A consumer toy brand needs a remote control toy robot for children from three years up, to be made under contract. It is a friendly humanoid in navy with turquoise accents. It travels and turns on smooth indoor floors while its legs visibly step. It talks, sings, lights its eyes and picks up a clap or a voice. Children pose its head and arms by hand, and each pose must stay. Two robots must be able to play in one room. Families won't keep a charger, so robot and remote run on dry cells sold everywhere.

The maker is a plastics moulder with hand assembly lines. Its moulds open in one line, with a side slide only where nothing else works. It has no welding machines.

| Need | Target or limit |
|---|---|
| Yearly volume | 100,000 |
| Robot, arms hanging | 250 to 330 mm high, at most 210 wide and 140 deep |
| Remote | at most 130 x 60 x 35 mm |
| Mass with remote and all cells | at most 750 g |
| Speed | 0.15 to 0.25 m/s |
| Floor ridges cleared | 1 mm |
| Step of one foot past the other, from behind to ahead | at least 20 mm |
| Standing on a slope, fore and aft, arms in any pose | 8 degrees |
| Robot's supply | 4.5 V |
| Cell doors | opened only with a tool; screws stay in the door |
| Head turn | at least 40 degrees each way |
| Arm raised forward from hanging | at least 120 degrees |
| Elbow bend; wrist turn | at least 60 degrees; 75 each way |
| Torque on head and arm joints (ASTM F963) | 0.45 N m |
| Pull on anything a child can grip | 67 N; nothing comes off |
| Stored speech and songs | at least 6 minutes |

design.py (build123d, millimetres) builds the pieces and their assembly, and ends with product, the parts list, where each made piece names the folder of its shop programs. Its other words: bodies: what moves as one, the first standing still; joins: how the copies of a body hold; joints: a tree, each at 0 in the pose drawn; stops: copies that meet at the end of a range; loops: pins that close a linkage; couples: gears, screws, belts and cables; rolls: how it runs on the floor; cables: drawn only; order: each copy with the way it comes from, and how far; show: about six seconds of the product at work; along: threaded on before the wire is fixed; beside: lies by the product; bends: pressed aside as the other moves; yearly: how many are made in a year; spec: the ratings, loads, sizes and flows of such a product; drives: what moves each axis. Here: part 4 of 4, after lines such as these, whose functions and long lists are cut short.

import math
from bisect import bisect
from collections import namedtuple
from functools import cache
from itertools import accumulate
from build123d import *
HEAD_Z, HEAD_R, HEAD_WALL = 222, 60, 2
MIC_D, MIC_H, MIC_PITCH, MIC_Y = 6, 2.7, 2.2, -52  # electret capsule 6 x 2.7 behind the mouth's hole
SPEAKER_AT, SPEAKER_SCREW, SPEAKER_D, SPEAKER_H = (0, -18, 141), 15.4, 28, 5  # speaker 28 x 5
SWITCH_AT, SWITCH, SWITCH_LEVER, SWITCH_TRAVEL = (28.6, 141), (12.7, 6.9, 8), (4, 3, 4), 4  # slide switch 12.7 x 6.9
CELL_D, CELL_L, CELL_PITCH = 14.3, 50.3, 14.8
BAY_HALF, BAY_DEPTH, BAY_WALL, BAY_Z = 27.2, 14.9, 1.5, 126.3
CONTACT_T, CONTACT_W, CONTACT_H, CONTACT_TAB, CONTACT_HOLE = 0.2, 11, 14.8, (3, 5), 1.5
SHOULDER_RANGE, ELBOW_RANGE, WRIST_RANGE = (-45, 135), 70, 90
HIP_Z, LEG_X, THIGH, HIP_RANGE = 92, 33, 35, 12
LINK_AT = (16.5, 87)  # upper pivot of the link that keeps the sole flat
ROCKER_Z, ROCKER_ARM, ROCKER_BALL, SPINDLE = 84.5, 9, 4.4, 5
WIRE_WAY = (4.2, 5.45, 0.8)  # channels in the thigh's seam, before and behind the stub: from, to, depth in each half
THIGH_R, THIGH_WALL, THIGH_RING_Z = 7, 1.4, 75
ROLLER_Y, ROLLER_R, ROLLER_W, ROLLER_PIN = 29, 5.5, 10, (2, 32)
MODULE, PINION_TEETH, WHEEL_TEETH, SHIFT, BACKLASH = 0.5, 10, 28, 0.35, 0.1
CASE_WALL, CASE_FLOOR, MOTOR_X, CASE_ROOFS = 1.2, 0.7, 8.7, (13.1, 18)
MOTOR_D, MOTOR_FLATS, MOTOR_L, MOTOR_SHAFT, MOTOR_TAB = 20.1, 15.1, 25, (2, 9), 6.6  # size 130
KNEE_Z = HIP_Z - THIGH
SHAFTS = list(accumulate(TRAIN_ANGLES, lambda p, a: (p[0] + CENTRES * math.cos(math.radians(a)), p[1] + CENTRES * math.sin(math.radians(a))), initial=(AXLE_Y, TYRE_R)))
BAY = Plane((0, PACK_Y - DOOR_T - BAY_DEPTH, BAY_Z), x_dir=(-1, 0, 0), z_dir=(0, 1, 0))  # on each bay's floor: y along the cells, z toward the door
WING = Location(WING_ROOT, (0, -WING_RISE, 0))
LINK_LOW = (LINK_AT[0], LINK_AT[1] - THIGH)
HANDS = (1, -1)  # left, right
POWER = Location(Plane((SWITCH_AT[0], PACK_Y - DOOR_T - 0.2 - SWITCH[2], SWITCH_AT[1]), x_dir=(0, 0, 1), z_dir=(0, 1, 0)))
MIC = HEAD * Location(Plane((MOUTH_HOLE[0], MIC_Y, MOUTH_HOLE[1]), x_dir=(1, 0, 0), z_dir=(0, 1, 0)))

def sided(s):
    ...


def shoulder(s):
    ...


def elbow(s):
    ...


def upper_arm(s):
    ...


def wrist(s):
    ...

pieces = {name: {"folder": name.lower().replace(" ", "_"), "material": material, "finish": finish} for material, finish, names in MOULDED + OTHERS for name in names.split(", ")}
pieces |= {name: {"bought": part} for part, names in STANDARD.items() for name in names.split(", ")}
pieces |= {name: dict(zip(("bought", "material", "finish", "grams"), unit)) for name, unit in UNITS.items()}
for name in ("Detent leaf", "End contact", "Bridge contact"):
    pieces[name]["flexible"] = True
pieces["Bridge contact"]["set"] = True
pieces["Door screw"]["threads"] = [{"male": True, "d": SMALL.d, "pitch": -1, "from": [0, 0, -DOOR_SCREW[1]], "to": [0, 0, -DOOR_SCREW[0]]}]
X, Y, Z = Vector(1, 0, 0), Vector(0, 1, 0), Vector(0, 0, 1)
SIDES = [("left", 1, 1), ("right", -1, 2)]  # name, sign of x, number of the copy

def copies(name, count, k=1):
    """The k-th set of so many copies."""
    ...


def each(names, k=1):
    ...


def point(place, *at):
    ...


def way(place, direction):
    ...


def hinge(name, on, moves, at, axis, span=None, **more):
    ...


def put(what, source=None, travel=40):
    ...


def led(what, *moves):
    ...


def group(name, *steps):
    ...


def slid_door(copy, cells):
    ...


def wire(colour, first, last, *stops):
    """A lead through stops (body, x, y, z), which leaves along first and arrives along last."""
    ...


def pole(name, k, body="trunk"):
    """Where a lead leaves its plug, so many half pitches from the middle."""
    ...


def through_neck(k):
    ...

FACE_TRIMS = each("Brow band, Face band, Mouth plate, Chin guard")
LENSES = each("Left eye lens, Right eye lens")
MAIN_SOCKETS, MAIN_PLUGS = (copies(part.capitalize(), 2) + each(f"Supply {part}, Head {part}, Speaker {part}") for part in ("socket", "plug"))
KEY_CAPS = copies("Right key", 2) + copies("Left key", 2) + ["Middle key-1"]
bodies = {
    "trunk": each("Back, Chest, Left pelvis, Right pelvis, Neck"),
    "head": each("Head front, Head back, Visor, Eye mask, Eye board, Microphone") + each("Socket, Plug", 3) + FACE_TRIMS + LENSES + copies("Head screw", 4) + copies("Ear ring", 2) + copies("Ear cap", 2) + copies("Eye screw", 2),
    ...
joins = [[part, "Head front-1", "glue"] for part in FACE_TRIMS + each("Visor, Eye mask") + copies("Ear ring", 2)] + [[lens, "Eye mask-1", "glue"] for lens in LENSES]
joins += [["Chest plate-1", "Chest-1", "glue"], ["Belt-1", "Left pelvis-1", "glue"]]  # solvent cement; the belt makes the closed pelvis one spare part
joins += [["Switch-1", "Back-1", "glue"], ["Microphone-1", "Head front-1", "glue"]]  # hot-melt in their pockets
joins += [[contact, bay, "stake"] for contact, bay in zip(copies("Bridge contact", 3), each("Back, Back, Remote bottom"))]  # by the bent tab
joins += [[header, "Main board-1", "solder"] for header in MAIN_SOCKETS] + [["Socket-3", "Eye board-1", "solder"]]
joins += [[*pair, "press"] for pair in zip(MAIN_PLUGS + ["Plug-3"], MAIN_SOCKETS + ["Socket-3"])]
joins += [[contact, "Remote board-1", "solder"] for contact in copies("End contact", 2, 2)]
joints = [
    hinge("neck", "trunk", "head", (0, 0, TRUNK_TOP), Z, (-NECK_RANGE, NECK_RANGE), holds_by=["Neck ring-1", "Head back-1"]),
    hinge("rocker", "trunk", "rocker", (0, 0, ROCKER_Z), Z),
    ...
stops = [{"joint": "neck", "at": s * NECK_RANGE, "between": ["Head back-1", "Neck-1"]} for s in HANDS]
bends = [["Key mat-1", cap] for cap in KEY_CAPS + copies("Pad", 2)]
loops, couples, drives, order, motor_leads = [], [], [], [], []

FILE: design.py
for side, s, k in SIDES:
    Side, out = side.capitalize(), X * s
    upper, fore, hand, thigh, foot, link, axle, rotor, roller = (f"{side} {part}" for part in ("upper arm", "forearm", "hand", "thigh", "boot", "link", "axle", "rotor", "roller"))
    shoulder_front, shoulder_back, fore_front, fore_back, shin_trim = (f"{Side} {part}-1" for part in ("shoulder front", "shoulder back", "forearm front", "forearm back", "shin trim"))
    detent, shell, cover = (f"{Side} {part}-1" for part in ("detent wheel", "boot shell", "boot cover"))
    right_half, left_half = (shell, cover)[::s]
    gears, wheels, tyres, digits = copies("Compound gear", 3, k), copies("Wheel", 2, k), copies("Tyre", 2, k), copies("Finger", 3, k)
    left_caps, right_caps = ([f"{hand_} toe trim-{k}", copies("Ankle cap", 2, k)[i]] for i, hand_ in enumerate(("Left", "Right")))
    gear_bodies = [f"{side} gear {i + 1}" for i in range(3)]
    bodies |= {
        upper: [shoulder_front, shoulder_back, detent] + each("Shoulder screw, Upper arm, Elbow link, Elbow pin, Elbow ring", k),
        fore: [fore_front, fore_back, f"Forearm plate-{k}"] + copies("Forearm screw", 2, k),
        hand: each("Palm, Thumb, Wrist bush, Wrist ring, Wrist screw", k) + digits,
        thigh: each("Hip pivot, Inner thigh, Outer thigh, Thigh screw, Hip screw, Hip cap", k),
        link: each("Leg link, Link pin", k),
        foot: each("Sole, Roller pin, Gear case, Gear cover, Motor, Motor capacitor", k) + [shell, cover, shin_trim] + left_caps + right_caps
              + copies("Boot screw", 3, k) + copies("Case screw", 3, k) + copies("Gear pin", 3, k),
        axle: each("Axle, Output gear", k) + wheels + tyres,
        **{name: [gear] for name, gear in zip(gear_bodies, gears)},
        rotor: each("Motor shaft, Pinion", k),
        roller: [f"Heel roller-{k}"],
    }
    joins += [[part, base, "glue"] for base, parts in {
        "Chest-1": [f"{Side} wing-1"], f"Ear ring-{k}": [f"Ear cap-{k}"], fore_front: [f"Forearm plate-{k}"], f"Palm-{k}": digits + [f"Thumb-{k}"],
        left_half: left_caps, right_half: right_caps}.items() for part in parts] + [[shin_trim, cover, "glue"]]  # its bars spring over the shell when the boot is opened
    joins += [[part, base, "press"] for base, parts in {
        f"Elbow link-{k}": [f"Elbow pin-{k}"], f"Leg link-{k}": [f"Link pin-{k}"], f"Gear case-{k}": copies("Gear pin", 3, k), f"Motor shaft-{k}": [f"Pinion-{k}"], f"Axle-{k}": wheels + [f"Output gear-{k}"]}.items() for part in parts]
    joins += [[tyre, wheel, "press"] for tyre, wheel in zip(tyres, wheels)]  # stretched on
    joins += [[f"Motor capacitor-{k}", f"Motor-{k}", "solder"]]
    joints += [
        hinge(f"{side} shoulder", "trunk", upper, shoulder(s).position, -X, SHOULDER_RANGE, holds_by=[f"Detent leaf-{k}", detent]),
        hinge(f"{side} elbow", upper, fore, elbow(s).position, way(upper_arm(s), -X), (0, ELBOW_RANGE), holds_by=[f"Elbow ring-{k}", fore_back]),
        hinge(f"{side} wrist", fore, hand, wrist(s).position, Z, (-WRIST_RANGE, WRIST_RANGE), holds_by=[f"Wrist ring-{k}", fore_back]),
        hinge(f"{side} hip", "trunk", thigh, (s * LEG_X, 0, HIP_Z), -X, **({"span": (-HIP_RANGE, HIP_RANGE), "holds_by": "load"} if s > 0 else {})),  # the wheels set it through the floor, and their gears' drag of 1 N holds it against the trunk's 0.35; the right hip follows by the rocker
        hinge(f"{side} knee", thigh, foot, (s * LEG_X, 0, KNEE_Z), -X),
        hinge(link, "trunk", link, (s * LEG_X, *LINK_AT), -X),
        *[hinge(name, foot, name, (s * LEG_X, *at), X) for name, at in zip([axle, *gear_bodies, rotor, roller], SHAFTS + [(ROLLER_Y, ROLLER_R)])],
    ]
    stops += [{"joint": f"{side} elbow", "at": at, "between": [f"Elbow link-{k}", half]} for at, half in ((0, fore_back), (ELBOW_RANGE, fore_front))]
    stops += [{"joint": f"{side} wrist", "at": t * WRIST_RANGE, "between": [f"Wrist bush-{k}", fore_back]} for t in HANDS]
    stops += [{"joint": f"{side} shoulder", "at": at, "between": [detent, half]} for at, half in zip(SHOULDER_RANGE, each("Back, Chest"))]
    bends += [[f"Detent leaf-{k}", detent]]
    loops += [{"between": [link, foot], "at": [s * LEG_X, *LINK_LOW], "axis": list(X)},
              {"between": [thigh, "rocker"], "at": [s * ROCKER_ARM, 0, ROCKER_Z], "axis": list(X), "type": "slot", "along": [s * (HIP_Z - ROCKER_Z) / ROCKER_ARM, 0, 1]}]
    couples += [{"follows": follows, "drive": drive, "ratio": -WHEEL_TEETH / PINION_TEETH, "between": [pinion, wheel]}
                for follows, drive, pinion, wheel in zip(gear_bodies + [rotor], [axle] + gear_bodies, gears + [f"Pinion-{k}"], [f"Output gear-{k}"] + gears)]
    drives += [{"joint": axle, "by": each("Motor, Motor shaft", k), "rated": 0.03, "peak": 0.12, "speed": 900}]  # the tyres slip at 0.012, long before a stall
    order += [
        group(f"{side} motor", put(each("Motor, Motor shaft", k)), put(f"Motor capacitor-{k}", -X, 10), put(f"Pinion-{k}", X, 10)),
        group(f"{side} gear shaft", put(f"Axle-{k}"), put(f"Output gear-{k}", X, 25)),
        *[group(f"{side} wheel {i + 1}", put(wheels[i]), put(tyres[i], X, 10)) for i in range(2)],
        group(f"{side} gearbox", put(f"Gear case-{k}"), put(copies("Gear pin", 3, k), X), put(f"@{side} gear shaft", X), put(gears[0], X), put(gears[1], X), put(f"@{side} motor", X, 50),
              put(gears[2], X), put(f"Gear cover-{k}", X), put(copies("Case screw", 3, k), X), put(f"@{side} wheel 1", X, 15), put(f"@{side} wheel 2", -X, 15)),
        group(f"{side} thigh", put(f"Inner thigh-{k}"), put(f"Outer thigh-{k}", out, 15), put(f"Thigh screw-{k}", -out, 15)),  # the gearbox's leads are laid in the seam first, with their plug above it
        group(f"{side} drive", put(f"@{side} gearbox"), put(f"Sole-{k}", -Z, 15)),
        group(f"{side} link", put(f"Leg link-{k}"), put(f"Link pin-{k}", -out, 25)),
        group(f"{side} leg", put(shell), put(f"@{side} drive", out, 50), put(f"@{side} thigh", out), put(f"@{side} link", out),
              led(f"Heel roller-{k}", Z * 6, out * 30), put(f"Roller pin-{k}", out), put(cover, out), put(copies("Boot screw", 3, k), out), put(shin_trim, -Y, 20), put(left_caps, X, 20), put(right_caps, -X, 20)),
        group(f"{side} wrist", put(f"Wrist bush-{k}"), put(f"Wrist ring-{k}", -Z, 15)),
        group(f"{side} hand", put(f"Palm-{k}"), put(digits, -Z, 10), put(f"Thumb-{k}", -Y, 15), put(f"@{side} wrist", Z, 15), put(f"Wrist screw-{k}", Z, 20)),
        group(f"{side} elbow", put(f"Elbow link-{k}"), *[put(part, way(upper_arm(s), X), 15) for part in each("Elbow pin, Elbow ring", k)]),
        group(f"{side} arm", put(fore_front), put(f"@{side} hand", Y), put(f"@{side} elbow", Y), put(fore_back, Y), put(copies("Forearm screw", 2, k), Y), put(f"Forearm plate-{k}", -Y, 15),
              put(f"Upper arm-{k}", way(upper_arm(s), Z)), put(shoulder_front, -Y, 20), put(detent, Y, 20), put(shoulder_back, Y, 20), put(f"Shoulder screw-{k}", Y, 25)),
    ]
    for t, colour in ((1, "red"), (-1, "black")):
        x, (my, mz) = s * LEG_X, SHAFTS[-1]
        tab, channel = x + MOTOR_X - MOTOR_L - 2.3, sum(WIRE_WAY[:2]) / 2
        motor_leads += [wire(colour, -Y, Y, pole(f"{side} motor", t), ("trunk", s * 8 + t, -8.5, 105), ("trunk", s * 9.5 + t, t * 1.5 - 4, 101.2), ("trunk", s * 15, t * 3.6, 100.4), ("trunk", s * 23, t * 4, 99.6),
                             (thigh, x - s * 3.5, t * 4.3, 99.2), (thigh, x - s * 0.15, t * channel, HIP_Z + 4), (thigh, x, t * channel, HIP_Z), (thigh, x, t * channel, HIP_Z - 7), (thigh, x, t * channel, THIGH_RING_Z), (thigh, x, t * 2, KNEE_Z - 2),
                             (foot, x - 6, 3 + t, 44), (foot, tab + 0.2, 3.5 + t, 32), (foot, tab, 4.5 + t, mz + t * MOTOR_TAB + 3.5), (foot, tab, my - 1, mz + t * MOTOR_TAB))]

stops += [{"joint": "left hip", "at": t * HIP_RANGE, "between": ["Hip pivot-1", "Left pelvis-1"]} for t in HANDS]

order += [
    group("pelvis", put("Right pelvis-1"), put("Hip pivot-2", X), put("Cross shaft-1", X), put("Rocker-1", X), put("Hip pivot-1", X), put("Left pelvis-1", X), put(copies("Pelvis screw", 2), X),
          put("Belt-1", -Y, 20), *[step for side, s, k in SIDES for step in (put(f"@{side} leg", X * s), put(f"Hip cap-{k}", X * s, 25), put(f"Hip screw-{k}", X * s, 20))]),  # the leads lie on top of the pelvis
    group("eyes", put("Eye mask-1"), put(LENSES, -Y, 10)),
    group("neck", put("Neck-1"), {"put": ["Neck ring-1"], "in_place": "opened"}),  # the ring is stretched over the flange
    group("head", put("Head front-1"), put("@eyes", -Y), put("Visor-1", -Y, 30), put(FACE_TRIMS, -Y), put("Eye board-1", Y), put("Socket-3", Y), put(copies("Eye screw", 2), Y), put("Plug-3", Y), put("Microphone-1", Y),
          *[put(f"{part}-{k}", X * s, 20) for _, s, k in SIDES for part in ("Ear ring", "Ear cap")],
          put("@neck", Y), put("Head back-1", Y, 70), put(copies("Head screw", 4), Y, 70)),  # the head's plug is passed through the neck first
    group("board", put("Main board-1"), put(MAIN_SOCKETS, -Y, 10)),
    group("chest", put("Chest-1"), put("Speaker-1", Y), put(copies("Speaker screw", 2), Y), put("Chest plate-1", -Y, 20),
          *[led(f"{side.capitalize()} wing-1", way(sided(s) * WING, X * 5), (s * 10, 0, 10)) for side, s, _ in SIDES]),
    put("Back-1"), put(copies("End contact", 2) + copies("Bridge contact", 2), Y, 25), put(each("Switch, Switch lever"), -Y), put("@board", -Y), put(copies("Board screw", 2), -Y),
    put(copies("Detent leaf", 2), -Y), put("@left arm", -Y), put("@right arm", -Y), put("@head", -Y), put("@pelvis", -Y, 70), put(MAIN_PLUGS, -Y, 15), put("@chest", -Y, 70),  # the speaker is plugged in with the chest beside the back
    put(copies("Trunk screw", 4), Y, 50), put(copies("Cell", 3), Y, 20), slid_door("Battery door-1", 3), put("Door screw-1", Y, 15),
    group("remote", put("Remote bottom-1"), put(copies("End contact", 2, 2) + ["Bridge contact-3"], -Z, 25), put("Remote board-1", Z, 15), put("Key mat-1", Z, 10), put(KEY_CAPS + copies("Pad", 2), Z, 10),
          put("Remote top-1", Z, 20), put(copies("Remote screw", 4), -Z, 30), put(["Cell-4", "Cell-5"], -Z, 20), slid_door("Remote door-1", 2), put("Door screw-2", -Z, 15)),
    put("@remote", Z),
]

STEP = round(THIGH * math.sin(math.radians(HIP_RANGE)), 1)  # how far the trunk goes over a standing boot as the hip swings from level to its stop
TAB_Y, SWITCH_PIN = BAY.origin.Y - CONTACT_TAB[1], point(POWER, 0, 0, -3.2)
product = {
    "name": "Cabe Robot, remote-control toy",
    "yearly": 100000,
    "pieces": pieces,
    "bodies": bodies,
    "joins": joins,
    "joints": joints,
    "stops": stops,
    "loops": loops,
    "couples": couples,
    "bends": bends,
    "drives": drives,
    "rolls": {"along": list(-Y), "wheels": [[f"{side} axle", *copies("Tyre", 2, k)] for side, _, k in SIDES] + [[f"{side} roller", f"Heel roller-{k}"] for side, _, k in SIDES]},
    "beside": ["Remote bottom-1"],
    # Robot: three AA cells, 4.5 V, 1.2 A with all running and 2.2 A at a start, through the slide switch and the supply plug (3 A each) to the main board,
    #   where two MOSFETs guard against reversed cells and a resettable fuse of 1.5 A against a short.
    #   4.5 V: an H-bridge for each wheel motor, through the motor plugs and the thighs' seams. Each motor has a resettable fuse of its own, which holds 0.5 A
    #          and trips at 1 A: the motor runs on 0.35 A, and stalled it takes 1.3 A from new cells and 1.1 A from half-used ones;
    #          a resistor of 0.1 ohm under each bridge shows the controller the current, and it stops a motor that takes over 0.5 A for 0.5 s;
    #          a transistor for the speaker (0.3 A), and one for the eye board's LEDs (40 mA), through the head plug and the hollow neck.
    #   3.3 V, 50 mA, from a step-up converter to 5 V and a regulator, which hold it when a start pulls the cells down to 2 V:
    #          controller, 2.4 GHz radio, 2 MB of flash for 8 minutes of speech and songs, and the microphone with its amplifier, through the head plug.
    #   Leads without a plug are soldered to their tags and tacked beside them with hot-melt.
    # Remote: two AA cells, 3 V, 20 mA; their contacts are soldered into its board, which has its own fuse and guard.
    "cables": motor_leads + [
        wire("red", -Y, Y, ("trunk", CELL_PITCH, TAB_Y, BAY_Z + BAY_HALF - 0.15), ("trunk", 19, 4, 154.3), ("trunk", 25.5, 8, 150), ("trunk", SWITCH_PIN[0], SWITCH_PIN[1], SWITCH_PIN[2] + 4.7)),
        wire("red", -Y, Y, ("trunk", *SWITCH_PIN), ("trunk", 27, 9, 141), ("trunk", 26.2, 2, 139), ("trunk", 22, -6, 131), ("trunk", 15, -8.5, 119), ("trunk", 4, -10.5, 112), pole("supply", 1)),
        wire("black", Z, Y, ("trunk", -CELL_PITCH + 1, TAB_Y + 1.5, BAY_Z - BAY_HALF + 0.3), ("trunk", -10.5, 8.5, 102.3), ("trunk", -5, 2, 102), ("trunk", -2.5, -7, 102.5), ("trunk", -1.5, -10, 106), pole("supply", -1)),
        *[wire("yellow", -Y, -Y, pole("speaker", t), ("trunk", 7 + t, -7, 144), ("trunk", 9 + t, -11, 124), ("trunk", 10 + t, -15, 107), ("trunk", 0, -16.5, 100 - t), ("trunk", -10 - t, -15, 107),  # a service loop, 110 long
               ("trunk", -7 - t, -11, 122), ("trunk", t * 1.3 - 1, -10, 130), ("trunk", t * 1.3, SPEAKER_AT[1] + 3.8, SPEAKER_AT[2] - 8.9)) for t in (1, -1)],
        *[wire(colour, -Y, -Y, pole("head", t - 2), *through_neck(t - 2), ("head", t * 2, 6, HEAD_Z - 15), ("head", t * 2, -2, HEAD_Z + 16), pole("eye board", -t, "head")) for t, colour in ((1, "blue"), (-1, "white"))],
        *[wire(colour, -Y, -Y, pole("head", t + 2), *through_neck(t + 2), ("head", t + 3, 2, HEAD_Z - 22), ("head", t + 1, -20, HEAD_Z - 16), ("head", *point(MIC, t * MIC_PITCH / 2, 0, MIC_H + 0.4)))
          for t, colour in ((1, "black"), (-1, "green"))],
    ],
    "order": order,
    "show": [
        {"light": True, "move": {"power": SWITCH_TRAVEL}, "seconds": 0.5},
        {"move": {"roll": STEP, "left hip": HIP_RANGE, "neck": 30, "right shoulder": 60, "right elbow": 50}, "seconds": 0.7},
        {"move": {"roll": 3 * STEP, "left hip": -HIP_RANGE, "neck": -30, "right shoulder": 20, "left shoulder": 60, "left elbow": 50}, "seconds": 0.8},
        {"move": {"roll": 5 * STEP, "left hip": HIP_RANGE, "neck": 30, "right shoulder": 60, "left shoulder": 20}, "seconds": 0.8},
        {"move": {"roll": 6 * STEP, "left hip": 0, "neck": 0, "right shoulder": 90, "left shoulder": 90, "left wrist": 60, "right wrist": -60}, "seconds": 0.7},
        {"move": {"roll": 180, "left elbow": 0, "right elbow": 0, "left wrist": -45, "right wrist": 45}, "seconds": 1.3},
        {"move": {"roll": 0, "left shoulder": 0, "right shoulder": 0, "left wrist": 0, "right wrist": 0}, "seconds": 1.5},
    ],
    "spec": {
        "grams": 663,  # an estimate: robot 557, remote 60 and its cells 46
        "volts": 4.5,  # the robot's; the remote runs on 3
        "loads": [{"joint": joint, "newton_metres": 0.45} for joint in ("neck", "left shoulder", "left elbow", "left wrist")],  # the torque test for toys, ASTM F963
    },
}
